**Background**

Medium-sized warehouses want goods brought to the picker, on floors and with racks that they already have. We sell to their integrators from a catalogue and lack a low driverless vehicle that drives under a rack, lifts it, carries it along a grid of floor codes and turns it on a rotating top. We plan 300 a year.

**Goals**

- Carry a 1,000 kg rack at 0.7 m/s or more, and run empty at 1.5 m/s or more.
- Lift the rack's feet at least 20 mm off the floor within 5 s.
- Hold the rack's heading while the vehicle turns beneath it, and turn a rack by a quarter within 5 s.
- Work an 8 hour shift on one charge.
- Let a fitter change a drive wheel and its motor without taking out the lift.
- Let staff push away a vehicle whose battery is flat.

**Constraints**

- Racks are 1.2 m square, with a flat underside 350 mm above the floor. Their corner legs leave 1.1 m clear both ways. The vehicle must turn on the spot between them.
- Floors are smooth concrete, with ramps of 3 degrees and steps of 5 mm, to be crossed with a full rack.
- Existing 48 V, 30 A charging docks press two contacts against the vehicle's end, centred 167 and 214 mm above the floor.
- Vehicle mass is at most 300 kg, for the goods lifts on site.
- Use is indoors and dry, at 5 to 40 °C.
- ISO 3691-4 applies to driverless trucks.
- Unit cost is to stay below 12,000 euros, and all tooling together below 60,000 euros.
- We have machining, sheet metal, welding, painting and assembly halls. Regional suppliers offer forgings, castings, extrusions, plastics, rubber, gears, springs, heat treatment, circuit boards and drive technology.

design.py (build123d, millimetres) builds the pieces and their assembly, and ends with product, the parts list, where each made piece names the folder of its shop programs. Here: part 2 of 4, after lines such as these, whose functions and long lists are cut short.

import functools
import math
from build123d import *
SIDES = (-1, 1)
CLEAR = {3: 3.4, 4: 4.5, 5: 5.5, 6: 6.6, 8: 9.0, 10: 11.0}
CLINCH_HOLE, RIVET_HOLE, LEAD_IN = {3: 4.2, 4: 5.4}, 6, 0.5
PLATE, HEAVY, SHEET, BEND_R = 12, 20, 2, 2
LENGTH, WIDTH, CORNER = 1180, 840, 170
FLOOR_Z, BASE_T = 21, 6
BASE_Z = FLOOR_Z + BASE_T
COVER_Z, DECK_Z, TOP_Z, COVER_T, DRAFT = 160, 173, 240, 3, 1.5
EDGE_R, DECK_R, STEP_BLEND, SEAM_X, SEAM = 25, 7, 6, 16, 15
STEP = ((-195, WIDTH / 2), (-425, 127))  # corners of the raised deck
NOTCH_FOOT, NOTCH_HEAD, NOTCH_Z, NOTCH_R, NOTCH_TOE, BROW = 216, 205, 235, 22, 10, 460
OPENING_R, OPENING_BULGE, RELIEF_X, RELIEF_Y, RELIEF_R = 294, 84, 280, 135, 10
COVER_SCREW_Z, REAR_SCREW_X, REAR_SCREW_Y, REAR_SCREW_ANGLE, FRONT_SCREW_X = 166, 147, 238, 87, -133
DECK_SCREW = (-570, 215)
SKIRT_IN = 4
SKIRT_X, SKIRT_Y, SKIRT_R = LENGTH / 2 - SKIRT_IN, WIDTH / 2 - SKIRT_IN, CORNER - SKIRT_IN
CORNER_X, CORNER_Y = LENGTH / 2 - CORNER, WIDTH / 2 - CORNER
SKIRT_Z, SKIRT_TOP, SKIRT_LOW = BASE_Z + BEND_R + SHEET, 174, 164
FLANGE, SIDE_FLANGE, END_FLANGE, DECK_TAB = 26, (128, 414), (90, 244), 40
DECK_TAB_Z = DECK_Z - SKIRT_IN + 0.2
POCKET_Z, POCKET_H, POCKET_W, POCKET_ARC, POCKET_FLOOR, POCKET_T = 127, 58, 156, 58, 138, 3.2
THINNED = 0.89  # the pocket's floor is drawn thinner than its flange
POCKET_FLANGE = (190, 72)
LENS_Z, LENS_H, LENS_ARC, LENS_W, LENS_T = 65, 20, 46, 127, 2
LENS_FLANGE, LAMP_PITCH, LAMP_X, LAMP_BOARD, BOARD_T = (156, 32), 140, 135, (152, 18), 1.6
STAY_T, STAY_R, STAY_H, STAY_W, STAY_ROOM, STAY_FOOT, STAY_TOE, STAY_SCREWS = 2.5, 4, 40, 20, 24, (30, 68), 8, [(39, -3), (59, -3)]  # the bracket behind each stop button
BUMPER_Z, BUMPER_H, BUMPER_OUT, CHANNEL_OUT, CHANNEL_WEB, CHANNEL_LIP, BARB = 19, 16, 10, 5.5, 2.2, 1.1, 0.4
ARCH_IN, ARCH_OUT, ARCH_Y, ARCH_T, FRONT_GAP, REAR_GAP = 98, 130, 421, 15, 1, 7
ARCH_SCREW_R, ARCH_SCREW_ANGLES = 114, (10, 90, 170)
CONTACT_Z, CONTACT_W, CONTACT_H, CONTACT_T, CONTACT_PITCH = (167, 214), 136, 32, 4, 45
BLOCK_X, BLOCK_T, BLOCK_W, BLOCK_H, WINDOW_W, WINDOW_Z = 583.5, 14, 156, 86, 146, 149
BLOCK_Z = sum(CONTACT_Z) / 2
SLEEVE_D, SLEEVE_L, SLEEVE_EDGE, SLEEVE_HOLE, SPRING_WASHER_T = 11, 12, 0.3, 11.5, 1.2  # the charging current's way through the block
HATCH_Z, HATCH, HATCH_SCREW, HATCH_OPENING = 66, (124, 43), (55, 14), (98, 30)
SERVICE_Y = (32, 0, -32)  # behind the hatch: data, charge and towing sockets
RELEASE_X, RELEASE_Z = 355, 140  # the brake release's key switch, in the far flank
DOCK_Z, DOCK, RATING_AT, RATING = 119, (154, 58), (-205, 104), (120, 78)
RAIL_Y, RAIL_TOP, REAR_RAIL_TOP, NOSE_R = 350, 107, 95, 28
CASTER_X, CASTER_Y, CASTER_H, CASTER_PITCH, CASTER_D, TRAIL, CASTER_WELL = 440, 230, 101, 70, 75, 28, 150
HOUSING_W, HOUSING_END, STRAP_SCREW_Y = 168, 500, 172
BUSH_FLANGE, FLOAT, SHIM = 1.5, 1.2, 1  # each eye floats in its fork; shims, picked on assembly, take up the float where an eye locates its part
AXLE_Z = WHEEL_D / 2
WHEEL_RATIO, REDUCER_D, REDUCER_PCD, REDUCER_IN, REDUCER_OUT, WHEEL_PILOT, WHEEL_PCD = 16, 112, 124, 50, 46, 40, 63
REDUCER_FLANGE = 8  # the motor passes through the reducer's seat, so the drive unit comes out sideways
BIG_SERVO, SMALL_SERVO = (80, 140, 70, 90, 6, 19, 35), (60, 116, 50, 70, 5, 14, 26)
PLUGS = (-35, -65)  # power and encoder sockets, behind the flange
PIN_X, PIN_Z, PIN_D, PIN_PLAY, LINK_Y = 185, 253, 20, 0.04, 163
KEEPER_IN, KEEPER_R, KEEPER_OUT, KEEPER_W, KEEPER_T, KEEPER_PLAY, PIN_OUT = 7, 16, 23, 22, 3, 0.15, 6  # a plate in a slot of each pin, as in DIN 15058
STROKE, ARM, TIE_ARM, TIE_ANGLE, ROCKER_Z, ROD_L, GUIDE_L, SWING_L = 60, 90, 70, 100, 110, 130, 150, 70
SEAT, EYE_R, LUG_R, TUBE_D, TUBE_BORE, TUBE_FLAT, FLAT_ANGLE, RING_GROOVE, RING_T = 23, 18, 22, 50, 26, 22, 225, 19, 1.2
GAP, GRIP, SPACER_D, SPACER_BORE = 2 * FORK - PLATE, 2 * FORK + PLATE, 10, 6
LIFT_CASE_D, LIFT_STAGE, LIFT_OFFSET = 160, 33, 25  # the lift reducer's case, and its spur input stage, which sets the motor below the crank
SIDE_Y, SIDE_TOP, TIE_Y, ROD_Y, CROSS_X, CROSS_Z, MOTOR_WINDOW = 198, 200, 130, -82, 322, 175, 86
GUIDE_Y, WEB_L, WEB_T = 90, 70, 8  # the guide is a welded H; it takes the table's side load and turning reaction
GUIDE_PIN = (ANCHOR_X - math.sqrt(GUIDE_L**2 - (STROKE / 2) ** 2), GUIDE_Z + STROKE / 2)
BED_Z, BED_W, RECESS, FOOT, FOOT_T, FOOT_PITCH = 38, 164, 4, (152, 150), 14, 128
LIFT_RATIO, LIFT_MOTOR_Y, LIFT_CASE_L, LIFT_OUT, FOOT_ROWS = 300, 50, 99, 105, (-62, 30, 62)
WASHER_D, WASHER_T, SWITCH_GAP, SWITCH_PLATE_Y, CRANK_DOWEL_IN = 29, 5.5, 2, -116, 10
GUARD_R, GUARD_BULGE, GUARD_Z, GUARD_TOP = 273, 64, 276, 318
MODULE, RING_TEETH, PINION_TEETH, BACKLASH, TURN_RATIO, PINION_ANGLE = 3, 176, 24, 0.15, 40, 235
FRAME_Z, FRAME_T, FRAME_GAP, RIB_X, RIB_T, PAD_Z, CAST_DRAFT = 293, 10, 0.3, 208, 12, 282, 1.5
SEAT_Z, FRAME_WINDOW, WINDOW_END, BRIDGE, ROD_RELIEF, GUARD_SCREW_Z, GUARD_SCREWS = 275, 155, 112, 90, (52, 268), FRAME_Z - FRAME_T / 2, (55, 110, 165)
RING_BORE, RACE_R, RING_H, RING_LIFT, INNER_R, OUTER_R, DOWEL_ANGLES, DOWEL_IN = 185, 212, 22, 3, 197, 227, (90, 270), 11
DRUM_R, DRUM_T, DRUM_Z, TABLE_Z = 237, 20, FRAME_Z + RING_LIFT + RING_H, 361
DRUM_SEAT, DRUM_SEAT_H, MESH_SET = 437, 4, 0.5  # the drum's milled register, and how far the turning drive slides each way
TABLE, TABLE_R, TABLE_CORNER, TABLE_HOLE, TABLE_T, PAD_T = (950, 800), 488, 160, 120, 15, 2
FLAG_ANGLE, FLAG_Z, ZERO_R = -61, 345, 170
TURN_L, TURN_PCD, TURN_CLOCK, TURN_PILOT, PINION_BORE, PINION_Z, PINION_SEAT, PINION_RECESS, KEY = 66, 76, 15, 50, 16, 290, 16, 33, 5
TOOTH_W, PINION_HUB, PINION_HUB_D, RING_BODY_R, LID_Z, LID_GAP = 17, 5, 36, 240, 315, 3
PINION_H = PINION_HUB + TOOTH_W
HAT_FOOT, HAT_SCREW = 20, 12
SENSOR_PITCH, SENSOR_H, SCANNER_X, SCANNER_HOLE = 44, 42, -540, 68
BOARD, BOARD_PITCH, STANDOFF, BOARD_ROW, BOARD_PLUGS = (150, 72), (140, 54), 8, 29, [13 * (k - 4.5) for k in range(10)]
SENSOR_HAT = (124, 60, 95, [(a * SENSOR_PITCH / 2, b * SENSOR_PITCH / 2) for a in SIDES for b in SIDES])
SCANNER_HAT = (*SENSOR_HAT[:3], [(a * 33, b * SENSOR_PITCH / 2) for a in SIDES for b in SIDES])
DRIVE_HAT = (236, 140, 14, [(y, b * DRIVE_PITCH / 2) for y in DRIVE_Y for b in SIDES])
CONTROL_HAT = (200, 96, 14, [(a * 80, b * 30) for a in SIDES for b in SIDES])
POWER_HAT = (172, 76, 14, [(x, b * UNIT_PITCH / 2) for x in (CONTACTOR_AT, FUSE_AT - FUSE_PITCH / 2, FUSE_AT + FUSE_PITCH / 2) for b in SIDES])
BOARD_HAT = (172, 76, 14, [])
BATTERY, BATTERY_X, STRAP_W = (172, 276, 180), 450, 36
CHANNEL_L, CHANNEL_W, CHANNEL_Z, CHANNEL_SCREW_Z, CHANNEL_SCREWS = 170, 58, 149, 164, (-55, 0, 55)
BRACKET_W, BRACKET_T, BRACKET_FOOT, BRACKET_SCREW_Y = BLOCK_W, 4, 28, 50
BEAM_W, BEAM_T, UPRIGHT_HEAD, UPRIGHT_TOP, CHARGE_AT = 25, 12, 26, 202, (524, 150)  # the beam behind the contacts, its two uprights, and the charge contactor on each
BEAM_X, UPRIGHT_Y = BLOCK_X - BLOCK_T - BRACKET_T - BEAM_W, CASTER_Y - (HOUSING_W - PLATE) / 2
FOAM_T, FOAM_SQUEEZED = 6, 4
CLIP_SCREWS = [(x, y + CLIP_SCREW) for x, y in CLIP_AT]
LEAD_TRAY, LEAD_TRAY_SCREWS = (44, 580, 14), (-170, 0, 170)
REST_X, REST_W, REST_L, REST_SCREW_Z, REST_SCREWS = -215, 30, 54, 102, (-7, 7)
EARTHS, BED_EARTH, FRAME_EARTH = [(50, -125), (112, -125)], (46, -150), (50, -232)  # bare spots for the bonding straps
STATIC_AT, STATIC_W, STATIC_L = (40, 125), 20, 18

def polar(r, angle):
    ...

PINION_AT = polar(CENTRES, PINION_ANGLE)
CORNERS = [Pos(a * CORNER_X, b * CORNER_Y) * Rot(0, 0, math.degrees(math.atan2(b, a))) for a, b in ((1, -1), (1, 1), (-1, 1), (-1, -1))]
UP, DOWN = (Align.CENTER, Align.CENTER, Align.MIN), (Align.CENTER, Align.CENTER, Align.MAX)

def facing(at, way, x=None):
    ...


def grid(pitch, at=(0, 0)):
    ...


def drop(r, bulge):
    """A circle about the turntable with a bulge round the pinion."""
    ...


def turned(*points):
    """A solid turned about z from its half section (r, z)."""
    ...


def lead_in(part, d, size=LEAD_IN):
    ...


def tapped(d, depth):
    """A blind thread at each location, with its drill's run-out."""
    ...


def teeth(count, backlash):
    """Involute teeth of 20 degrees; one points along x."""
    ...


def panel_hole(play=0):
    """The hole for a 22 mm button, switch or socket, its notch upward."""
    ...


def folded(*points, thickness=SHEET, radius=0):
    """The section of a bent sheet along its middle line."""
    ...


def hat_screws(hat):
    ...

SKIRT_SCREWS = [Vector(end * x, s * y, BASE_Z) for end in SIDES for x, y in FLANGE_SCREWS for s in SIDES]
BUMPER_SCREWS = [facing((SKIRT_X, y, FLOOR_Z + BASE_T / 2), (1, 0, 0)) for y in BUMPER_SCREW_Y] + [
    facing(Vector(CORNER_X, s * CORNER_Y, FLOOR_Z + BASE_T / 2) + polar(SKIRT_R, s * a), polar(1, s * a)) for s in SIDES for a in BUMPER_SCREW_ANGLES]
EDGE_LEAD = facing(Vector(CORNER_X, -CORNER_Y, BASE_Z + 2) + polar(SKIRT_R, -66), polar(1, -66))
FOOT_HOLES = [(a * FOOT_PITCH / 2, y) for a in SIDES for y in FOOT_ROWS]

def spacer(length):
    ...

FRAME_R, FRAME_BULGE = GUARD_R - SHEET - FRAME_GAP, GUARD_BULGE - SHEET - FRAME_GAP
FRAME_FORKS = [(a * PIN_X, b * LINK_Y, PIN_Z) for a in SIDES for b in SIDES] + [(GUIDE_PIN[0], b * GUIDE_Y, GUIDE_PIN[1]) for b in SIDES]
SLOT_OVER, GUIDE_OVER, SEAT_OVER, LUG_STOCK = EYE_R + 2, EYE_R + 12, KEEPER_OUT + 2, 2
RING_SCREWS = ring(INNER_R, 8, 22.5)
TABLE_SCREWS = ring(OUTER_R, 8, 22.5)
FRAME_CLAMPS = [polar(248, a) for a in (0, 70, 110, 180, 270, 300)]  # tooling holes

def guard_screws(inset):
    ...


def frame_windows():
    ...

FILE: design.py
@functools.cache
def frame_casting():
    """The lift frame with its faces at their finished size, before slots and holes."""
    under = Plane.XY.offset(FRAME_Z - FRAME_T)
    with BuildPart() as p:
        extrude(Pos(0, 0, FRAME_Z) * drop(FRAME_R, FRAME_BULGE), -FRAME_T)
        extrude(under.offset(-1) * frame_windows(), FRAME_T + 2, taper=2, mode=Mode.SUBTRACT)
        add(turned((INNER_R - 16, under.origin.Z), (INNER_R - 12, SEAT_Z), (INNER_R + 12, SEAT_Z), (INNER_R + 16, under.origin.Z)))
        with Locations(Pos(PINION_AT) * Pos(0, 0, PAD_Z)):
            Cone(46, 47, FRAME_Z - FRAME_T - PAD_Z, align=UP)
        with BuildSketch(under):
            with GridLocations(2 * RIB_X, 0, 2, 1):
                Rectangle(RIB_T, 2 * LINK_Y)
            with Locations([((RIB_X + GUIDE_PIN[0]) / 2, side * GUIDE_Y) for side in SIDES]):
                Rectangle(RIB_X - GUIDE_PIN[0], RIB_T)  # braces the guide's lug
        extrude(amount=PIN_Z + 3 - under.origin.Z, taper=CAST_DRAFT)
        with BuildSketch(Plane.YZ.offset(-RIB_X)), Locations((ROD_Y, ROD_RELIEF[1])):
            Trapezoid(ROD_RELIEF[0] + 24, 20, 60, align=(Align.CENTER, Align.MAX))  # the connecting rod's eye rises into it
        extrude(amount=RIB_T, both=True, mode=Mode.SUBTRACT)
        for x, y, z in FRAME_FORKS:
            add(fork_block(x, y, z))
    return p.part


def fork_block(x, y, z):
    """A drafted lug that hangs from the frame's deck, with stock for its keeper's seat on the outer side and a flat tip for its riser."""
    top, out = FRAME_Z - FRAME_T - z, math.copysign(1, x)
    lean = math.tan(math.radians(CAST_DRAFT))
    with BuildPart() as p:
        with BuildSketch(Plane.XZ.shift_origin((x, 0, z))) as s:
            heel = RIB_X + RIB_T / 2 + 1 - PIN_X if z == PIN_Z else 23
            Polygon((-out * 23, top), (-out * 18, -19), (out * (heel - 4), -19), (out * heel, top), align=None)
            fillet(s.vertices().group_by(Axis.Y)[0], 4)
        extrude(amount=LINK_Y + GRIP, both=True)
        with BuildSketch(Plane.YZ.shift_origin((0, y, z))):
            Polygon(*[(s * (GRIP / 2 + (LUG_STOCK if s * y > 0 else 0) + lean * h), h) for s, h in ((-1, top), (-1, -20), (1, -20), (1, top))], align=None)
        extrude(amount=FRAME_R, both=True, mode=Mode.INTERSECT)
    return p.part


def pilot_slot():
    """The turning drive slides in it, to set 0.15 of backlash at the ring's marked high tooth."""
    with BuildSketch() as s, Locations(PINION_AT):
        SlotOverall(TURN_PILOT + 2 * MESH_SET, TURN_PILOT, PINION_ANGLE)
    return s.sketch


def make_lift_frame():
    with BuildPart() as p:
        add(frame_casting())
        with BuildSketch(Plane.XY.offset(SEAT_Z)):
            Circle(2 * FRAME_R)
            add(drop(FRAME_R, FRAME_BULGE), mode=Mode.SUBTRACT)
        extrude(amount=FRAME_Z - SEAT_Z, mode=Mode.SUBTRACT)
        for x, y, z in FRAME_FORKS:
            side = math.copysign(1, y)
            with Locations((x, y, z + (SLOT_OVER if z == PIN_Z else GUIDE_OVER))):
                Box(70 if z == PIN_Z else 110, GAP, 60, align=DOWN, mode=Mode.SUBTRACT)
            with Locations((x, y + side * (GRIP / 2 + 3), z + SEAT_OVER)):
                Box(80, 6, 60, align=DOWN, mode=Mode.SUBTRACT)
            with Locations(facing((x, y, z), (0, 1, 0))):
                Cylinder(PIN_D / 2, GRIP + 4, mode=Mode.SUBTRACT)
            with Locations(facing((x, y + side * GRIP / 2, z + KEEPER_R), (0, side, 0))):
                Hole(5 / 2, PLATE + 1)
        with Locations(RING_SCREWS), Locations((0, 0, FRAME_Z)):
            Hole(8 / 2, FRAME_Z - SEAT_Z + 1)
        with Locations((0, 0, FRAME_Z)):
            with Locations([polar(INNER_R, a) for a in DOWEL_ANGLES]):
                Hole(8 / 2, DOWEL_IN)
                Hole(7.8 / 2, DOWEL_IN + 0.5)
            with Locations(polar(ZERO_R, FLAG_ANGLE)):
                Hole(8 / 2, FRAME_T + 1)  # M8 x 1, for the zero switch
            with Locations(grid((SENSOR_PITCH, SENSOR_PITCH)) + CLIP_SCREWS):
                Hole(4 / 2, FRAME_T + 1)
            with Locations(FRAME_EARTH):
                Hole(5 / 2, FRAME_T + 1)
            with Locations(FRAME_CLAMPS):
                Hole(CLEAR[8] / 2, FRAME_T + 1)
            with Locations(PINION_AT):
                with PolarLocations(TURN_PCD / 2, 4, TURN_CLOCK):
                    Hole(6 / 2, FRAME_T + 2)
        extrude(Pos(0, 0, FRAME_Z) * pilot_slot(), -FRAME_T - 2, mode=Mode.SUBTRACT)
        with Locations(guard_screws(SHEET + FRAME_GAP)):
            tapped(4, 10)
    return p.part


def make_gear_guard():
    with BuildPart() as p:
        with BuildSketch(Plane.XY.offset(GUARD_Z)):
            add(drop(GUARD_R, GUARD_BULGE))
            add(drop(GUARD_R - SHEET, GUARD_BULGE - SHEET), mode=Mode.SUBTRACT)
        extrude(amount=GUARD_TOP - GUARD_Z)
        with Locations(guard_screws(0)):
            Hole(CLEAR[4] / 2, 2 * SHEET)
    return p.part


def make_guard_lid():
    """Lies inside the guard's rim and keeps fingers out of the mesh."""
    with BuildPart() as p:
        with BuildSketch():
            add(drop(GUARD_R - SHEET, GUARD_BULGE - SHEET))
            Circle(RING_BODY_R + LID_GAP, mode=Mode.SUBTRACT)
            with Locations(polar(MODULE * RING_TEETH / 2, PINION_ANGLE + 14)):
                Circle(5 / 2, mode=Mode.SUBTRACT)  # for the grease gun
        extrude(amount=SHEET)
    return p.part


def keyed(d, key, high):
    """A shaft or bore with its DIN 6885 key along +x."""
    with BuildSketch() as s:
        Circle(d / 2)
        Rectangle(d / 2 + high, key, align=(Align.MIN, Align.CENTER))
    return s.sketch


def make_pinion():
    with BuildPart() as p:
        extrude(Pos(0, 0, PINION_HUB) * teeth(PINION_TEETH, BACKLASH), TOOTH_W, dir=(0, 0, 1))
        Cylinder(PINION_HUB_D / 2, PINION_HUB, align=UP)
        extrude(keyed(PINION_BORE, KEY, 2.3), PINION_H, mode=Mode.SUBTRACT)
        with Locations((0, 0, PINION_SEAT)):
            Cylinder(PINION_RECESS / 2, PINION_H, align=UP, mode=Mode.SUBTRACT)
        Cone(PINION_BORE / 2 + LEAD_IN, PINION_BORE / 2, LEAD_IN, align=UP, mode=Mode.SUBTRACT)
    return p.part


def make_drum():
    with BuildPart() as p:
        with BuildSketch(Plane.XY.offset(DRUM_Z)):
            Circle(DRUM_R)
            Circle(DRUM_R - DRUM_T, mode=Mode.SUBTRACT)
            with Locations(TABLE_SCREWS):
                Circle(CLEAR[8] / 2, mode=Mode.SUBTRACT)
        extrude(amount=TABLE_Z - DRUM_Z)
        with Locations(facing((0, 0, DRUM_Z), (0, 0, -1))):
            CounterSinkHole(DRUM_SEAT / 2, DRUM_SEAT / 2 + LEAD_IN, DRUM_SEAT_H, 90)
        with Locations(facing(polar(DRUM_R, FLAG_ANGLE) + Vector(0, 0, FLAG_Z), polar(1, FLAG_ANGLE))):
            CounterSinkHole(CLEAR[5] / 2, 11.2 / 2, DRUM_T + 1, 90)
    return p.part


FLAG_D, FLAG_L = 16, 55


def make_zero_flag():
    """A steel finger inside the drum that passes over the zero switch."""
    with BuildPart() as p:
        Cylinder(FLAG_D / 2, FLAG_L, align=DOWN)
        chamfer(p.edges().filter_by(GeomType.CIRCLE), 1)
        tapped(5, 12)
    return p.part


def table_outline(inset):
    with BuildSketch() as s:
        Rectangle(TABLE[0] - 2 * inset, TABLE[1] - 2 * inset)
        Circle(TABLE_R - inset, mode=Mode.INTERSECT)
        fillet(s.vertices().filter_by(lambda v: abs(v.Y) > 1), TABLE_CORNER - inset)
        Circle(TABLE_HOLE / 2 + inset, mode=Mode.SUBTRACT)
    return s.sketch


def make_top_plate():
    with BuildPart() as p:
        extrude(table_outline(0), TABLE_T)
        with Locations((0, 0, TABLE_T)), Locations(TABLE_SCREWS):
            CounterSinkHole(CLEAR[8] / 2, 17.9 / 2, counter_sink_angle=90)
    return p.part


def make_grip_pad():
    with BuildPart() as p:
        extrude(table_outline(1), PAD_T)
        with Locations(TABLE_SCREWS):
            Hole(10)
    return p.part


# ---------------------------------------------------------------- covers and skirts, about the robot's own origin

def deck(sketch, top, edge):
    """A drafted block on the outline that the cover has at its lower edge."""
    with BuildPart() as p:
        extrude(Pos(0, 0, COVER_Z) * sketch, top - COVER_Z, taper=DRAFT)
        fillet(p.faces().sort_by(Axis.Z)[-1].edges(), edge)
    return p.part


def rear_form(wall):
    with BuildPart() as p:
        with BuildSketch(mode=Mode.PRIVATE) as plan:
            RectangleRounded(LENGTH - 2 * wall, WIDTH - 2 * wall, CORNER - wall)
        add(deck(plan.sketch, TOP_Z - wall, EDGE_R - wall))
        with BuildSketch(mode=Mode.PRIVATE) as brow, Locations((LENGTH / 2 - 100, 0)):
            RectangleRounded(200 - 2 * wall, BROW - 2 * wall, 20 - wall)
        add(deck(brow.sketch, TOP_Z - wall, DECK_R - wall))
    return p.part


def raised_deck(wall, half):
    """The plan of the front cover's raised part, so far out to each side."""
    (x0, y0), (x1, y1) = STEP
    side = [(200, half), (x0 + (x1 - x0) * (half - y0) / (y1 - y0), half), (x1, y1)]
    with BuildSketch() as s:
        Polygon(*side, *((x, -y) for x, y in side[::-1]), align=None)
        fillet(s.vertices().group_by(Axis.X)[0], 200)
        fillet(s.vertices().filter_by(lambda v: abs(v.Y) > half - 1), 45)
        if wall:
            offset(amount=-wall)
    return s.sketch


def front_form(wall):
    with BuildPart() as foot:  # the blend at the foot of the step dies out towards the flanks
        extrude(Pos(0, 0, COVER_Z) * raised_deck(wall, WIDTH / 2 - DECK_R - STEP_BLEND), 30, taper=DRAFT)
        Box(LENGTH, LENGTH, DECK_Z - wall, align=UP)
        fillet(foot.faces().filter_by(Plane.XY).sort_by(Axis.Z)[1].inner_wires().edges(), STEP_BLEND + wall)
        split(bisect_by=Plane.XY.offset(DECK_Z - wall))
    with BuildPart() as p:
        with BuildSketch(mode=Mode.PRIVATE) as plan:
            RectangleRounded(LENGTH - 2 * wall, WIDTH - 2 * wall, CORNER - wall)
        add([deck(plan.sketch, DECK_Z - wall, DECK_R - wall), foot.part])
        add(deck(raised_deck(wall, WIDTH / 2), TOP_Z - wall, EDGE_R - wall))
    return p.part


def opening():
    with BuildSketch() as s:
        add(drop(OPENING_R, OPENING_BULGE))
        with Locations((RELIEF_X / 2, 0)):
            RectangleRounded(RELIEF_X, 2 * RELIEF_Y, RELIEF_R)
    return s.sketch


def notch(inset=0):
    """The cut in the rear cover that shows the contact panel, across y and up z."""
    with BuildSketch() as s:
        Polygon((-NOTCH_FOOT + inset, COVER_Z - 1), (NOTCH_FOOT - inset, COVER_Z - 1), (NOTCH_HEAD - inset, NOTCH_Z - inset), (-NOTCH_HEAD + inset, NOTCH_Z - inset), align=None)
        fillet(s.vertices().group_by(Axis.Y)[-1], NOTCH_R - inset)
    return s.sketch


NOTCH_LEAN = math.degrees(math.atan2(NOTCH_FOOT - NOTCH_HEAD, NOTCH_Z - COVER_Z + 1))
NOTCH_TOE_Y = NOTCH_FOOT - NOTCH_TOE * math.tan(math.radians(NOTCH_LEAN)) + NOTCH_TOE / math.cos(math.radians(NOTCH_LEAN))


def rounded_notch():
    """The notch, with the cover's two corners at its mouth rounded."""
    with BuildSketch() as s:
        add(notch())
        for side in SIDES:
            centre = Vector(side * NOTCH_TOE_Y, COVER_Z - 1 + NOTCH_TOE)
            with BuildSketch():
                Polygon(centre, centre + polar(1.5 * NOTCH_TOE, 90 + side * (90 + NOTCH_LEAN)), (side * (NOTCH_FOOT - 5), COVER_Z - 2), (centre.X, COVER_Z - 2), align=None)
                with Locations(centre):
                    Circle(NOTCH_TOE, mode=Mode.SUBTRACT)
    return s.sketch


def cover_screws(end, inset):
    """On the cover's outer face, or so far inside it."""
    flanks = [facing((x, s * (WIDTH / 2 - inset), COVER_SCREW_Z), (0, s, 0)) for x in [REAR_SCREW_X if end > 0 else FRONT_SCREW_X] for s in SIDES]
    if end > 0:
        corners = [facing(Vector(CORNER_X, s * CORNER_Y, COVER_SCREW_Z) + polar(CORNER - inset, s * REAR_SCREW_ANGLE), polar(1, s * REAR_SCREW_ANGLE)) for s in SIDES]
        return flanks + corners + [facing((LENGTH / 2 - inset, s * REAR_SCREW_Y, COVER_SCREW_Z), (1, 0, 0)) for s in SIDES]
    return flanks + [Pos(DECK_SCREW[0], s * DECK_SCREW[1], DECK_Z - max(0, inset - 0.2)) for s in SIDES]


def cover(form, end, gap):
    with BuildPart() as p:
        add(form(0))
        add(form(COVER_T), mode=Mode.SUBTRACT)
        split(bisect_by=Plane.YZ.offset(SEAM_X + end * SEAM / 2), keep=Keep.TOP if end > 0 else Keep.BOTTOM)
        extrude(opening(), TOP_Z + 1, mode=Mode.SUBTRACT)
        with Locations(facing((0, 0, AXLE_Z), (0, 1, 0))):
            Cylinder(ARCH_OUT + gap, WIDTH + 2, mode=Mode.SUBTRACT)
        with Locations(cover_screws(end, 0)):
            Hole(CLEAR[4] / 2, 2 * COVER_T)
        if end > 0:
            extrude(Plane.YZ.offset(LENGTH / 2) * rounded_notch(), 15, dir=(-1, 0, 0), mode=Mode.SUBTRACT)
        else:
            with Locations((SCANNER_X, 0)):
                Hole(SCANNER_HOLE / 2)  # for the scanner's head
    return p.part


def make_front_cover():
    return cover(front_form, -1, FRONT_GAP)


def make_rear_cover():
    return cover(rear_form, 1, REAR_GAP)


def corner_window(z, high, arc):
    with BuildPart() as p:
        with BuildSketch(Plane.XZ.rotated((0, 0, -arc / 2))), Locations((SKIRT_R, z)):
            Rectangle(10, high)
        revolve(axis=Axis.Z, revolution_arc=arc)
    return p.part


def skirt(end, top, gap):
    """The wall of the front (-1) or rear (1) half, with its foot flanges and corner windows."""
    foot = lambda edge: folded((edge - FLANGE, BASE_Z + SHEET / 2), (edge - SHEET / 2, BASE_Z + SHEET / 2), (edge - SHEET / 2, SKIRT_Z + 1))
    with BuildPart() as p:
        with BuildSketch(Plane.XY.offset(SKIRT_Z)):
            RectangleRounded(2 * SKIRT_X, 2 * SKIRT_Y, SKIRT_R)
            offset(amount=-SHEET, mode=Mode.SUBTRACT)
            split(bisect_by=Plane.YZ, keep=Keep.TOP if end > 0 else Keep.BOTTOM)
        extrude(amount=top - SKIRT_Z)
        for s in SIDES:
            extrude(Plane((end * sum(SIDE_FLANGE) / 2, 0, 0), (0, s, 0), (s, 0, 0)) * foot(SKIRT_Y), (SIDE_FLANGE[1] - SIDE_FLANGE[0]) / 2, both=True)
            extrude(Plane((0, s * sum(END_FLANGE) / 2, 0), (end, 0, 0), (0, -end, 0)) * foot(SKIRT_X), (END_FLANGE[1] - END_FLANGE[0]) / 2, both=True)
            if end < 0:
                with Locations((FRONT_SCREW_X + 10, s * (SKIRT_Y - SHEET / 2), top)):
                    Box(60, SHEET, SKIRT_TOP - top, align=UP)
                high = DECK_TAB_Z - SHEET / 2
                extrude(Plane.XZ.offset(s * DECK_SCREW[1]) * folded((SHEET / 2 - SKIRT_X, top - 1), (SHEET / 2 - SKIRT_X, high), (FLANGE - SKIRT_X, high)), DECK_TAB / 2, both=True)
        with Locations(facing((0, 0, AXLE_Z), (0, 1, 0))):
            Cylinder(ARCH_OUT + gap, WIDTH, mode=Mode.SUBTRACT)
        with Locations([at for at in CORNERS if at.position.X * end > 0]):
            add([corner_window(POCKET_Z, POCKET_H, POCKET_ARC), corner_window(LENS_Z, LENS_H, LENS_ARC)], mode=Mode.SUBTRACT)
        with Locations([at for at in SKIRT_SCREWS if at.X * end > 0]):
            Hole(CLEAR[5] / 2, 2 * SHEET)
        with Locations(cover_screws(end, SKIRT_IN)):
            Hole(RIVET_HOLE / 2, 2 * SHEET)
    return p.part


def make_front_skirt():
    return skirt(-1, SKIRT_LOW, FRONT_GAP)


HATCH_SCREWS = [(s * HATCH_SCREW[0], -s * HATCH_SCREW[1]) for s in SIDES]
PANEL_GAP = 1.5


def make_rear_skirt():
    face = Plane.YZ.offset(SKIRT_X)
    with BuildPart() as p:
        add(skirt(1, SKIRT_TOP, REAR_GAP))
        extrude(face * notch(PANEL_GAP), -SHEET)
        with BuildSketch(face):
            with Locations((0, WINDOW_Z)):
                Rectangle(WINDOW_W, BLOCK_H + 10, align=(Align.CENTER, Align.MIN))
            with Locations((0, HATCH_Z)):
                RectangleRounded(*HATCH_OPENING, 4)
                with Locations(HATCH_SCREWS):
                    Circle(CLINCH_HOLE[3] / 2)
        extrude(amount=-SHEET, mode=Mode.SUBTRACT)
        extrude(Plane((RELEASE_X, SKIRT_Y, RELEASE_Z), (-1, 0, 0), (0, 1, 0)) * panel_hole(), -SHEET, mode=Mode.SUBTRACT)
    return p.part


def make_wheel_arch():
    """About the wheel's axis, its back on z = 0."""
    with BuildPart() as p:
        with BuildSketch() as s:
            Circle(ARCH_OUT)
            Circle(ARCH_IN, mode=Mode.SUBTRACT)
            split(bisect_by=Plane.XZ.offset(AXLE_Z - FLOOR_Z), keep=Keep.BOTTOM)
        extrude(amount=ARCH_T)
        with Locations([facing(polar(ARCH_SCREW_R, a), (0, 0, -1)) for a in ARCH_SCREW_ANGLES]):
            Hole(6 / 2, 10)  # for heat-set inserts
    return p.part


SPACER_L = ARCH_Y - ARCH_T - RAIL_Y


def make_arch_spacer():
    return spacer(SPACER_L)


def pocket_form(wall):
    """What lies outside the button pocket, with its wall grown by so much; about the corner's axis, looking along +x."""
    floor, draft = POCKET_FLOOR - THINNED * wall, 8
    grown = 2 * wall * math.tan(math.radians(45 - draft / 2))
    with BuildPart() as p:
        with BuildSketch(Plane.YZ.offset(floor)):
            RectangleRounded(POCKET_W - 4 + grown, POCKET_H - 9 + grown, 9 + grown / 2)
        extrude(amount=32, taper=-draft)
        fillet(p.faces().sort_by(Axis.X)[0].edges(), 3 + wall)
        with BuildSketch(Plane.XY.offset(-60)):
            with Locations((150, 0)):
                Rectangle(70, 230)
            Circle(SKIRT_R - SHEET - 0.2 - wall, mode=Mode.SUBTRACT)
        extrude(amount=120)
    return p.part


def make_button_pocket():
    with BuildPart() as p:
        add(pocket_form(POCKET_T))
        add(pocket_form(0), mode=Mode.SUBTRACT)
        with Locations((150, 0, 0)):
            Box(50, *POCKET_FLANGE, mode=Mode.INTERSECT)
        extrude(Plane.YZ.offset(POCKET_FLOOR) * panel_hole(), -POCKET_T, mode=Mode.SUBTRACT)
    return p.part


STAY_X = POCKET_FLOOR - THINNED * POCKET_T

def make_button_stay():
    """About the corner's axis, on the caster housing, into which it takes a blow on the stop button. With the pocket's floor it makes a panel of 5.35, of the 6 that a button takes.
    Its cheek runs beside the button, which leaves 20 all round the axis for the socket wrench and the contact block."""
    face, cheek, low = STAY_X - STAY_T / 2, -STAY_ROOM - STAY_T / 2, STAY_R + STAY_T
    with BuildPart() as p:
        extrude(Pos(0, 0, low) * folded((face, STAY_W), (face, cheek), (STAY_FOOT[0], cheek), thickness=STAY_T, radius=STAY_R), STAY_H - low, dir=(0, 0, 1))
        with Locations((face, 0, 0)):
            Box(STAY_T, 2 * STAY_W, low, align=UP)
        extrude(Plane.YZ.offset(STAY_FOOT[0]) * folded((STAY_TOE, STAY_T / 2), (cheek, STAY_T / 2), (cheek, low + 1), thickness=STAY_T, radius=STAY_R), STAY_FOOT[1] - STAY_FOOT[0], dir=(1, 0, 0))
        with Locations(STAY_SCREWS):
            Hole(CLEAR[6] / 2)
        extrude(Plane.YZ.offset(STAY_X) * Pos(0, POCKET_Z - RAIL_TOP) * panel_hole(), -STAY_T, mode=Mode.SUBTRACT)
    return p.part


LENS_R = SKIRT_R - SHEET - 0.1


def make_lens():
    """About the corner's axis, looking along +x; it is drawn from its mould along x."""
    with BuildPart() as p:
        for size, outer, foot in (((LENS_W, LENS_H - 0.6), SKIRT_R, 148), (LENS_FLANGE, LENS_R, 140)):
            with BuildPart():
                with BuildSketch(Plane.YZ.offset(foot)):
                    RectangleRounded(*size, 1.5)
                extrude(amount=30, taper=0.5)
                Cylinder(outer, 60, mode=Mode.INTERSECT)
                Cylinder(LENS_R - LENS_T, 60, mode=Mode.SUBTRACT)
        with Locations([facing((LAMP_X, s * LAMP_PITCH / 2, 0), (-1, 0, 0)) for s in SIDES]):
            Cone(3.3, 3, 13, align=DOWN)  # bosses for the lamp board
            Cone(1.1, 1.2, 10, align=DOWN, mode=Mode.SUBTRACT)
        with Locations(facing((LAMP_X, 0, -6), (-1, 0, 0))):
            Cone(1.4, 1.1, LENS_R - LENS_T - LAMP_X + 0.5, align=DOWN)  # post behind the board's plug
        Cylinder(SKIRT_R, 60, mode=Mode.INTERSECT)
        with BuildPart(mode=Mode.SUBTRACT):
            Cylinder(SKIRT_R + 1, 60)
            Cylinder(LENS_R, 60, mode=Mode.SUBTRACT)
            Box(2 * SKIRT_R + 4, LENS_W + 2, 60, mode=Mode.SUBTRACT)
    return p.part


def round_the_end(section):
    """Sweeps a section (out from the skirt, up from the floor) round the rear end."""
    with BuildPart() as p:
        extrude(Plane((SKIRT_X, 0, 0), (1, 0, 0), (0, -1, 0)) * section, CORNER_Y, both=True)
        for s in SIDES:
            revolve(Plane((SKIRT_X, s * CORNER_Y, 0), (1, 0, 0), (0, -1, 0)) * section, Axis((CORNER_X, s * CORNER_Y, 0), (0, 0, s)), 90)
    return p.part


def mirrored(half):
    return [(x, BUMPER_Z + h) for x, h in half] + [(x, BUMPER_Z + BUMPER_H - h) for x, h in half[::-1]]


CHANNEL_GAP = 0.1
THROAT = [(CHANNEL_OUT, CHANNEL_LIP + BARB), (CHANNEL_OUT - 1, CHANNEL_LIP + BARB), (CHANNEL_OUT - 1, CHANNEL_LIP), (CHANNEL_WEB, CHANNEL_LIP)]
CHANNEL = mirrored([(CHANNEL_GAP, 0), (CHANNEL_OUT, 0), *THROAT])


def make_bumper_channel():
    with BuildPart() as p:
        with BuildSketch(mode=Mode.PRIVATE) as s:
            Polygon(*CHANNEL, align=None)
        add(round_the_end(s.sketch))
        with Locations([at * Pos(0, 0, CHANNEL_WEB) * Rot(0, 0, 45) for at in BUMPER_SCREWS]):
            CounterSinkHole(CLEAR[3] / 2, 6.7 / 2, 4, 90)
        with Locations(EDGE_LEAD):
            Hole(2.5, 4)  # for the safety edge's lead
    return p.part


def make_safety_edge():
    with BuildSketch() as s:
        with BuildLine():
            foot = mirrored(THROAT)
            Polyline((CHANNEL_OUT, BUMPER_Z), *foot, (CHANNEL_OUT, BUMPER_Z + BUMPER_H))
            ThreePointArc((CHANNEL_OUT, BUMPER_Z + BUMPER_H), (BUMPER_OUT, BUMPER_Z + BUMPER_H / 2), (CHANNEL_OUT, BUMPER_Z))
        make_face()
    return round_the_end(s.sketch)


PLATE_STUDS, LUG_STUDS = [(s * CONTACT_PITCH, z - BLOCK_Z) for z in CONTACT_Z for s in SIDES], [(0, z - BLOCK_Z) for z in CONTACT_Z]
BLOCK_SCREWS = [(s * CONTACT_PITCH, 0) for s in SIDES]


def make_contact_block():
    """Its face is z = 0."""
    with BuildPart() as p:
        Box(BLOCK_W, BLOCK_H, BLOCK_T, align=DOWN)
        with BuildSketch(), Locations([(0, z - BLOCK_Z) for z in CONTACT_Z]):
            RectangleRounded(CONTACT_W + 0.4, CONTACT_H + 0.4, 3.2)
        extrude(amount=-CONTACT_T, mode=Mode.SUBTRACT)
        with Locations(PLATE_STUDS):
            Hole(CLEAR[5] / 2)
        with Locations(LUG_STUDS):
            Hole(SLEEVE_HOLE / 2)
        with Locations(BLOCK_SCREWS):
            CounterBoreHole(CLEAR[4] / 2, 4, 5)
    return p.part


def make_contact_plate():
    with BuildPart() as p:
        with BuildSketch():
            RectangleRounded(CONTACT_W, CONTACT_H, 3.5)
        extrude(amount=CONTACT_T)
        with Locations((0, 0, CONTACT_T)), GridLocations(CONTACT_PITCH, 0, 3, 1):
            CounterSinkHole(CLEAR[5] / 2, 11.2 / 2, counter_sink_angle=90)
    return p.part


def make_contact_sleeve():
    """Bears on the back of a contact plate and stands 2 proud of the block, so that plate, sleeve and lug are clamped metal to metal."""
    with BuildPart() as p:
        Cylinder(SLEEVE_D / 2, SLEEVE_L, align=UP)
        chamfer(p.edges().filter_by(GeomType.CIRCLE), SLEEVE_EDGE)
        Hole(CLEAR[5] / 2)
    return p.part


def panel(size, thickness, holes=(), d=0):
    with BuildPart() as p:
        with BuildSketch():
            RectangleRounded(*size, 2)
            if holes:
                with Locations(holes):
                    Circle(d / 2, mode=Mode.SUBTRACT)
        extrude(amount=thickness)
    return p.part


def make_service_hatch():
    return panel(HATCH, 1, HATCH_SCREWS, CLEAR[3])


def make_dock_plate():
    return panel(DOCK, 1.5)


def make_rating_plate():
    return panel(RATING, 1)


# ---------------------------------------------------------------- trays, brackets and boards

def hat_line(width, high, foot=HAT_FOOT):
    half = [(width / 2 + foot, SHEET / 2), ((width - SHEET) / 2, SHEET / 2), ((width - SHEET) / 2, high - SHEET / 2)]
    return [(-x, z) for x, z in half] + half[::-1]


def tray(hat, more=()):
    width, length, high, nuts = hat
    with BuildPart() as p:
        extrude(Plane.XZ * folded(*hat_line(width, high)), length / 2, both=True)
        for d, points in ((CLEAR[5], hat_screws(hat)), (CLINCH_HOLE[4], nuts), *more):
            if points:
                with Locations(points):
                    Hole(d / 2)
    return p.part


SENSOR_WINDOW, STANDOFF_HOLES = [(36, [(0, 0)])], [(CLINCH_HOLE[3], grid(BOARD_PITCH))]


def make_sensor_bracket():
    return tray(SENSOR_HAT, SENSOR_WINDOW)


def make_scanner_bracket():
    return tray(SCANNER_HAT)


def make_drive_tray():
    return tray(DRIVE_HAT)


def make_control_tray():
    return tray(CONTROL_HAT)


def make_power_tray():
    return tray(POWER_HAT)


def make_board_tray():
    return tray(BOARD_HAT, STANDOFF_HOLES)


STRAP_LINE = hat_line(BATTERY[1] + 2 * SHEET + 6, BASE_Z + BATTERY[2] + 2 * SHEET + FOAM_SQUEEZED - RAIL_TOP, 40)
PAN_LINE = [(s * (BATTERY[0] + SHEET + 1) / 2, z) for s, z in ((-1, 26), (-1, SHEET / 2), (1, SHEET / 2), (1, 26))]
GUTTER_LINE = [(SHEET / 2, 24), (SHEET / 2, SHEET / 2), (CHANNEL_W, SHEET / 2), (CHANNEL_W, 14)]
BRACKET_LINE = [(-BRACKET_FOOT, BRACKET_T / 2), (-BRACKET_T / 2, BRACKET_T / 2), (-BRACKET_T / 2, BLOCK_Z - BASE_Z + 10)]
LEAD_LINE = [(s * (LEAD_TRAY[0] - SHEET) / 2, z) for s, z in ((-1, LEAD_TRAY[2]), (-1, SHEET / 2), (1, SHEET / 2), (1, LEAD_TRAY[2]))]
REST_LINE = [(SHEET / 2, REST_SCREW_Z - CHANNEL_Z - 8), (SHEET / 2, SHEET / 2), (REST_L, SHEET / 2)]
PAN_L = BATTERY[1] - 20
TIE_SLOT, TIE_SLOTS, LEAD_TIES, REST_TIES = (10, 4), grid((30, 110), (CHANNEL_W / 2, 0)), grid((20, 260)) + grid((20, 460)), [(12, 0), (28, 0)]
STUD_WINDOW = (2 * CONTACT_PITCH + 34, 30, 6)  # live studs, nuts and lugs stay 8 clear of bracket and beam


def make_battery_strap():
    with BuildPart() as p:
        extrude(Plane.XZ * folded(*STRAP_LINE), STRAP_W / 2, both=True)
        with GridLocations(2 * STRAP_SCREW_Y, 0, 2, 1):
            Hole(CLEAR[6] / 2)
    return p.part


def make_battery_pan():
    with BuildPart() as p:
        extrude(Plane.XZ * folded(*PAN_LINE), PAN_L / 2, both=True)
    return p.part


def make_cable_tray():
    """Its back lies on x = 0, against the rail."""
    with BuildPart() as p:
        add(slotted(GUTTER_LINE, CHANNEL_L, TIE_SLOTS))
        with Locations([facing((0, y, CHANNEL_SCREW_Z - CHANNEL_Z), (1, 0, 0)) for y in CHANNEL_SCREWS]):
            Hole(CLEAR[5] / 2, 2 * SHEET)
    return p.part


def slotted(line, length, ties):
    """A bent strip with slots for cable ties in the run that lies on z = 0."""
    with BuildPart() as p:
        extrude(Plane.XZ * folded(*line), length / 2, both=True)
        with BuildSketch(), Locations(ties):
            SlotOverall(*TIE_SLOT, rotation=90)
        extrude(amount=SHEET, mode=Mode.SUBTRACT)
    return p.part


def make_lead_tray():
    """Carries the motor leads along the front bulkhead."""
    with BuildPart() as p:
        add(slotted(LEAD_LINE, LEAD_TRAY[1], LEAD_TIES))
        with Locations([(0, y) for y in LEAD_TRAY_SCREWS]):
            Hole(CLEAR[5] / 2)
    return p.part


def make_harness_rest():
    """Carries the harness halfway between the cable tray and the bulkhead; its back lies on x = 0, against the rail."""
    with BuildPart() as p:
        add(slotted(REST_LINE, REST_W, REST_TIES))
        with Locations([facing((0, y, REST_SCREW_Z - CHANNEL_Z), (1, 0, 0)) for y in REST_SCREWS]):
            Hole(CLEAR[5] / 2, 2 * SHEET)
    return p.part


def make_contact_bracket():
    """Its face lies on x = 0, against the contact block."""
    with BuildPart() as p:
        extrude(Plane.XZ * folded(*BRACKET_LINE, thickness=BRACKET_T), BRACKET_W / 2, both=True)
        with Locations([(8 - BRACKET_FOOT, s * BRACKET_SCREW_Y) for s in SIDES]):
            Hole(CLEAR[5] / 2)
        with BuildSketch(Plane.YZ.shift_origin((0, 0, -BASE_Z))):
            with Locations([(y, BLOCK_Z) for y, _ in BLOCK_SCREWS]):
                Circle(CLEAR[4] / 2)
            with Locations((0, CONTACT_Z[0])):
                RectangleRounded(*STUD_WINDOW)
            with Locations([(y, HATCH_Z) for y in SERVICE_Y]):
                add(panel_hole())
        extrude(amount=-BRACKET_T, mode=Mode.SUBTRACT)
    return p.part


BEAM_L, BEAM_SCREWS = 2 * UPRIGHT_Y + PLATE + 8, [(s * UPRIGHT_Y, 0) for s in SIDES]


def make_contact_beam():
    """Lies behind the bracket in line with the dock's push, and takes it to the uprights: 135 MPa at the drives' peak of 2.8 kN. Its back is z = 0."""
    with BuildPart() as p:
        Box(BEAM_L, BEAM_T, BEAM_W, align=UP)
        with Locations(BEAM_SCREWS):
            Hole(CLEAR[6] / 2)
        with Locations((0, 0, BEAM_W)), Locations(BLOCK_SCREWS):
            tapped(4, 14)
    return p.part


def make_io_board():
    return panel(BOARD, BOARD_T, grid(BOARD_PITCH), 3.2)


def make_lamp_board():
    return panel(LAMP_BOARD, BOARD_T, [(s * LAMP_PITCH / 2, 0) for s in SIDES], 3.2)


# ---------------------------------------------------------------- bought parts

@functools.cache
def standard(name):
    """Screws, nuts, washers, pins and inserts by their standard's name."""
    kind, size = name.split()
    d, length = ([float(v) for v in size.lstrip("M").split("x")] + [0])[:2]
    with BuildPart() as p:
        if kind == "TAPPING":
            add(turned((0, -length), (0.3, -length), (d / 2, 0.8 * d - length), (d / 2, 0), (2.75, 0), (2.75, 1.4), (1.8, 2.4), (0, 2.4)))
        elif kind in ("ISO4762", "ISO7380", "ISO10642"):
            key = {3: 2.5, 4: 3, 5: 4, 6: 5, 8: 6, 10: 8}[d]
            if kind == "ISO4762":
                r, top = {3: 5.5, 4: 7, 5: 8.5, 6: 10, 8: 13, 10: 16}[d] / 2, d
                head = [(d / 2, 0), (r, 0), (r, 0.9 * d), (r - 0.1 * d, d)]
            elif kind == "ISO10642":
                r, top, key = {3: 6.7, 4: 8.9, 5: 11.2, 6: 13.4, 8: 17.9}[d] / 2, 0, 0.75 * key
                head = [(d / 2, d / 2 - r), (r, 0)]
            else:
                r, top, key = {3: 5.7, 4: 7.6, 5: 9.5, 6: 10.5}[d] / 2, 0.55 * d, 0.75 * key
                head = [(d / 2, 0), (r, 0), (r, 0.1 * d), (0.8 * r, 0.35 * d), (0.5 * r, top)]
            add(turned((0, -length), (d / 2 - 0.4, -length), (d / 2, 0.4 - length), *head, (0, top)))
            with BuildSketch(Plane.XY.offset(top)):
                RegularPolygon(key / 2, 6, major_radius=False)
            extrude(amount=-0.35 * d, mode=Mode.SUBTRACT)
        elif kind in ("ISO4032", "ISO4035"):
            with BuildSketch():
                RegularPolygon({5: 8, 8: 13}[d] / 2, 6, major_radius=False)
            extrude(amount={5: 4.7, 8: 4}[d])
            Hole(d / 2)
        elif kind == "ISO7089":
            Cylinder(d, 1, align=UP)
            Hole((d + 0.3) / 2)
        elif kind == "ISO2338":
            add(turned((0, 0), (d / 2 - 0.8, 0), (d / 2, 0.8), (d / 2, length - 0.8), (d / 2 - 0.8, length), (0, length)))
        elif kind == "CLINCH":
            r, shank = {3: 6.3, 4: 7.9}[d] / 2, CLINCH_HOLE[d] / 2
            add(turned((d / 2, -0.9), (shank, -0.9), (shank, 0), (r, 0), (r, d / 2), (d / 2, d / 2)))
        else:
            Cylinder((d + 1 if kind == "INSERT" else CLINCH_HOLE[d]) / 2, length, align=DOWN if kind == "INSERT" else UP)
            Hole(d / 2)
    return p.part


def dry_bush(bore, outer, length):
    """A flanged plain bush; the flange's back is z = 0."""
    r, flange = outer / 2 + 0.02, bore / 2 + 5
    return turned((bore / 2, BUSH_FLANGE), (flange, BUSH_FLANGE), (flange, 0), (r, 0), (r, BUSH_FLANGE - length + 0.6), (r - 0.3, BUSH_FLANGE - length), (bore / 2, BUSH_FLANGE - length))


def shim_ring(bore, outer):
    """DIN 988."""
    return turned((bore / 2 + 0.05, 0), (outer / 2, 0), (outer / 2, SHIM), (bore / 2 + 0.05, SHIM))


def diamond_pin():
    """Its relieved end bears only along x."""
    with BuildPart() as p:
        add(standard("ISO2338 8x20"))
        with Locations((0, 0, 1.5)):
            Cylinder(8.02 / 2, DOWEL_IN - 1.5, align=UP)
        with BuildSketch(Plane.XY.offset(DOWEL_IN)):
            Circle(5)
            Polygon((-5.5, 0), (0, -3.2), (5.5, 0), (0, 3.2), align=None, mode=Mode.SUBTRACT)
        extrude(amount=20, mode=Mode.SUBTRACT)
    return p.part


LUG_T, BARREL_D, BARREL_L, BARREL = 1.5, 7, 16, facing((9, 0, 3), (1, 0, 1))


def cable_lug():
    """Its palm lies on z = 0, and its barrel rises at 45 degrees along x."""
    with BuildPart() as p:
        with BuildSketch():
            SlotCenterPoint((4, 0), (8, 0), 11)
            Circle(5.3 / 2, mode=Mode.SUBTRACT)
        extrude(amount=LUG_T)
        with Locations(BARREL):
            Cylinder(BARREL_D / 2, BARREL_L, align=UP)
    return p.part


def spring_washer():
    """DIN 6796 for M5, pressed flat."""
    with BuildPart() as p:
        Cylinder(11 / 2, SPRING_WASHER_T, align=UP)
        Hole(5.3 / 2)
    return p.part


def static_strap():
    """It trails on the floor through a slot of the base plate."""
    with BuildPart() as p:
        extrude(Plane.XZ * folded((10, SHEET / 2), (-STATIC_L, SHEET / 2), (-STATIC_L, -BASE_Z)), STATIC_W / 2, both=True)
        Hole(CLEAR[5] / 2)
    return p.part


def rivet_nut():
    """M4 with a flat head, which stands on z = 0."""
    return turned((2.1, 0.6), (4.5, 0.6), (4.5, 0), (RIVET_HOLE / 2, 0), (RIVET_HOLE / 2, -9), (2, -9), (2, -3), (2.1, -3))


def retaining_ring():
    """DIN 471 20 x 1.2."""
    with BuildPart() as p:
        with BuildSketch():
            with Locations((-0.6, 0)):
                Circle(12)
            with Locations((11.5, 0)):
                RectangleRounded(5, 10, 2)
            Circle(RING_GROOVE / 2, mode=Mode.SUBTRACT)
            Rectangle(15, 1.5, align=(Align.MIN, Align.CENTER), mode=Mode.SUBTRACT)
            with Locations((11.7, 2.8), (11.7, -2.8)):
                Circle(1, mode=Mode.SUBTRACT)
        extrude(amount=RING_T)
    return p.part


def spherical_bearing(size, outer):
    """The ring or the ball of one of the rod's bearings."""
    bore, outside, ball_w, ring_w, r, edge = size
    with BuildPart() as p:
        if outer:
            Cylinder(outside / 2 + 0.01, ring_w)
            Sphere(r + 0.03, mode=Mode.SUBTRACT)
        else:
            Sphere(r)
            Box(40, 40, ball_w, mode=Mode.INTERSECT)
            Hole(bore / 2)
            lead_in(p, bore, edge)
    return p.part


def rotor(servo, gap=0.0):
    frame, length, _, _, _, shaft, _ = servo
    r = frame * 0.27 + 10 * gap
    return turned((0, 3), (shaft / 2 + 0.5 + gap, 3), (shaft / 2 + 0.5 + gap, -18 + gap), (r, -18 + gap), (r, -length * 0.6 - gap), (6 + gap, -length * 0.6 - gap), (6 + gap, 12 - length - gap), (0, 12 - length - gap))


def servo_case(servo):
    """The flange face is z = 0; brake and encoder are in the rear third."""
    frame, length, pilot, pcd, screw, _, _ = servo
    with BuildPart() as p:
        with BuildSketch():
            RectangleRounded(frame, frame, 4)
            with PolarLocations(pcd / 2, 4, 45):
                Circle(CLEAR[screw] / 2, mode=Mode.SUBTRACT)
        extrude(amount=-8)
        for start, end, size in ((8, 0.62 * length, frame), (0.62 * length, length - 20, frame - 2), (length - 20, length, frame - 10)):
            with BuildSketch(Plane.XY.offset(-start)):
                Rectangle(size, size)
                with PolarLocations(pcd / 2 + 4, 4, 45):
                    Circle(screw + 4, mode=Mode.SUBTRACT)
            extrude(amount=start - end)
        Cylinder(pilot / 2 - 0.01, 3, align=UP)
        with Locations([(0, frame / 2 + 6, z) for z in PLUGS]):
            Box(22, 16, 20)
        add(rotor(servo, 0.04), mode=Mode.SUBTRACT)
    return p.part


def servo_rotor(servo):
    shaft, out = servo[5:]
    with BuildPart() as p:
        add(rotor(servo))
        extrude(Pos(0, 0, 3) * keyed(shaft - 0.02, shaft // 3 + 0.98 * (shaft < 15) - 0.02 * (shaft > 15), 2), out - 3)
    return p.part


def reducer_input(servo, end, gap=0.0):
    """The sun shaft of a reducer, from the motor's flange face to the output's carrier."""
    shaft, out = servo[5:]
    with BuildPart() as p:
        add(turned((0, 6 - gap), (shaft / 2 + 6 + gap, 6 - gap), (shaft / 2 + 6 + gap, out + 3 + gap), (6 + gap, out + 3 + gap), (6 + gap, end + gap), (0, end + gap)))
        if not gap:
            extrude(keyed(shaft, shaft // 3 + (shaft < 15), 2.3), out + 1, mode=Mode.SUBTRACT)
    return p.part


def carrier(start, end, r, gap=0.0):
    """The part of a reducer's output that runs in its case, behind a lip."""
    return turned((0, start - gap), (r + 3 + gap, start - gap), (r + 3 + gap, end - 5 + gap), (r + gap, end - 5 + gap), (r + gap, end + 1), (0, end + 1))


def motor_seat(servo, start, end, r, offset=0):
    """Cuts a reducer's case for its motor, sun shaft and carrier."""
    Hole(servo[2] / 2, 4)
    Hole(servo[5] / 2 + 4, 7)
    with PolarLocations(servo[3] / 2, 4, 45):
        Hole(servo[4] / 2, 14)
    add([reducer_input(servo, start, 0.04), Pos(0, offset) * carrier(start, end, r, 0.04)], mode=Mode.SUBTRACT)


WHEEL_OUT = REDUCER_IN + REDUCER_OUT


def wheel_reducer():
    """Like the other reducers, from the motor's flange face along z."""
    with BuildPart() as p:
        Cylinder(52.5, REDUCER_IN, align=UP)
        with Locations((0, 0, REDUCER_IN)):
            Cylinder(REDUCER_D / 2 - 0.02, PLATE - 2, align=DOWN)
            Cylinder(69, REDUCER_FLANGE, align=UP)
            Cylinder(50, REDUCER_OUT - 6, align=UP)
            with PolarLocations(REDUCER_PCD / 2, 6):
                Hole(CLEAR[6] / 2)
        motor_seat(BIG_SERVO, 60, WHEEL_OUT - 6, 40)
    return p.part


def flange_output(start, out, pilot, holes, dowel=None, r=40):
    with BuildPart() as p:
        add(carrier(start, out - 6, r))
        with Locations((0, 0, out)):
            Cylinder(r + 2, 5, align=DOWN)
            Cylinder(pilot / 2 - 0.01, 4, align=UP)
            with Locations(holes):
                Hole(8 / 2, 16)
            if dowel:
                with Locations(dowel):
                    Hole(8.02 / 2, CRANK_DOWEL_IN)
    return p.part


LIFT_CARRIER = (45, 55)  # where it starts, and its radius


def lift_reducer():
    """About the motor's axis; its foot is at -y."""
    high = ROCKER_Z - BED_Z - HEAVY + RECESS
    with BuildPart() as p:
        with Locations((0, LIFT_OFFSET, LIFT_STAGE)):
            Cylinder(LIFT_CASE_D / 2, LIFT_CASE_L - LIFT_STAGE, align=UP)
        with BuildSketch(Plane.XZ.offset(high)), Locations((0, LIFT_MOTOR_Y)):
            RectangleRounded(*FOOT, 8)
            with Locations([(x, -y) for x, y in FOOT_HOLES]):
                Circle(CLEAR[10] / 2, mode=Mode.SUBTRACT)
        extrude(amount=-FOOT_T)
        with Locations((0, -high, 0)):
            Box(92, high + 46, LIFT_CASE_L, align=(Align.CENTER, Align.MIN, Align.MIN))
        motor_seat(BIG_SERVO, LIFT_CARRIER[0], LIFT_CASE_L, LIFT_CARRIER[1], LIFT_OFFSET)
    return p.part


def turn_reducer():
    with BuildPart() as p:
        with BuildSketch():
            RectangleRounded(60, 60, 4)
        extrude(amount=18)
        Cylinder(31, TURN_L, align=UP)
        with Locations((0, 0, TURN_L)):
            Cylinder(44, 8, align=DOWN)
            Cylinder(TURN_PILOT / 2 - 0.01, 6, align=UP)
            with PolarLocations(TURN_PCD / 2, 4):
                Hole(6 / 2 + MESH_SET, 9)
        motor_seat(SMALL_SERVO, 45, TURN_L + 6, 17)
    return p.part


PINION_OUT = TURN_L + PINION_Z - PAD_Z


def turn_output():
    with BuildPart() as p:
        add(carrier(45, TURN_L + 6, 17))
        with Locations((0, 0, PINION_OUT)):
            Cylinder(11, 8, align=DOWN)
        extrude(Pos(0, 0, PINION_OUT) * keyed(PINION_BORE - 0.02, KEY - 0.02, 2), PINION_SEAT - 0.5)
        with Locations((0, 0, PINION_OUT + PINION_SEAT - 0.5)):
            Hole(6 / 2, 15)
    return p.part


def race(gap):
    r, mid = RACE_R + gap, (RING_H + RING_LIFT) / 2
    return [(r, 0), (r, mid - 5), (r + 4, mid), (r, mid + 5), (r, RING_H + 4 * RING_LIFT * bool(gap))]


def slewing_inner():
    with BuildPart() as p:
        add(turned((RING_BORE, 0), *race(0), (RING_BORE, RING_H)))
        with Locations((0, 0, RING_H)), Locations(RING_SCREWS):
            CounterBoreHole(CLEAR[8] / 2, 7, 9)
        with Locations([polar(INNER_R, a) for a in DOWEL_ANGLES]):
            Hole(8.02 / 2, 10)
    return p.part


def slewing_outer():
    with BuildPart() as p:
        extrude(Pos(0, 0, RING_LIFT) * Rot(0, 0, PINION_ANGLE + 180 / RING_TEETH) * teeth(RING_TEETH, 0), TOOTH_W, dir=(0, 0, 1))
        with Locations((0, 0, RING_LIFT)):
            Cylinder(RING_BODY_R, RING_H, align=UP)
            Cylinder(DRUM_SEAT / 2 - 0.1, RING_H + 3, align=UP)
        add(turned((0, 0), *race(0.05), (0, RING_H + 4 * RING_LIFT)), mode=Mode.SUBTRACT)
        with Locations(TABLE_SCREWS):
            Hole(8 / 2)
    return p.part


def caster_plate():
    with BuildPart() as p, Locations((0, 0, CASTER_H)):
        Box(90, 90, 9, align=DOWN)
        Cylinder(38, 18, align=DOWN)
        with GridLocations(CASTER_PITCH, CASTER_PITCH, 2, 2):
            Hole(8 / 2)
        Hole(12.03)
        Hole(16.5, 6.05)
    return p.part


def caster_fork():
    with BuildPart() as p:
        add(turned((0, 77), (38, 77), (38, CASTER_H - 18.05), (12, CASTER_H - 18.05), (12, CASTER_H - 6), (16, CASTER_H - 6), (16, CASTER_H - 1), (0, CASTER_H - 1)))
        with BuildSketch(Plane.XZ):
            Polygon((-30, 78), (TRAIL - 14, CASTER_D / 2 - 6), (TRAIL + 14, CASTER_D / 2), (34, 78), align=None)
            with Locations((TRAIL, CASTER_D / 2)):
                Circle(16)
                Circle(7.52, mode=Mode.SUBTRACT)
        extrude(amount=7.8, both=True)
    return p.part


def caster_wheels():
    half = [(7.5, 8), (CASTER_D / 2 - 2, 8), (CASTER_D / 2, 10), (CASTER_D / 2, 30), (CASTER_D / 2 - 2, 32), (26, 32), (24, 28), (10, 28), (10, 32), (0, 32)]
    return turned(*[(r, -z) for r, z in half[::-1]], *half)


def unit(size, foot, holes, terminals=(), d=CLEAR[4]):
    """A cased unit on a 3 mm foot, with terminal blocks (x, y, length, width) on top."""
    with BuildPart() as p:
        with BuildSketch():
            RectangleRounded(*foot, 3)
            with Locations(holes):
                Circle(d / 2, mode=Mode.SUBTRACT)
        extrude(amount=3)
        with BuildSketch():
            RectangleRounded(*size[:2], 3)
        extrude(amount=size[2])
        for x, y, length, width in terminals:
            with Locations((x, y, size[2])):
                Box(length, width, 8, align=UP)
    return p.part


def sensor(size, head, holes, plugs=(1,)):
    """A camera or the scanner: a square body with a round head."""
    with BuildPart() as p:
        with BuildSketch():
            RectangleRounded(size, size, 4)
            with Locations(holes):
                Circle(CLEAR[4] / 2, mode=Mode.SUBTRACT)
        extrude(amount=SENSOR_H)
        with Locations((0, 0, SENSOR_H)):
            Cylinder(*head, align=UP)
        chamfer(p.edges().sort_by(Axis.Z)[-1], 2)
        with Locations([facing((0, s * size / 2, SENSOR_H / 2), (0, s, 0)) for s in plugs]):
            Cylinder(7, 8, align=UP)
    return p.part


def battery():
    with BuildPart() as p:
        Box(*BATTERY, align=UP)
        fillet(p.edges().filter_by(Axis.Y), 3)
        with Locations([(-55, y, BATTERY[2]) for y in (-60, 0, 60)]):
            Box(24, 24, 14, align=UP)
    return p.part
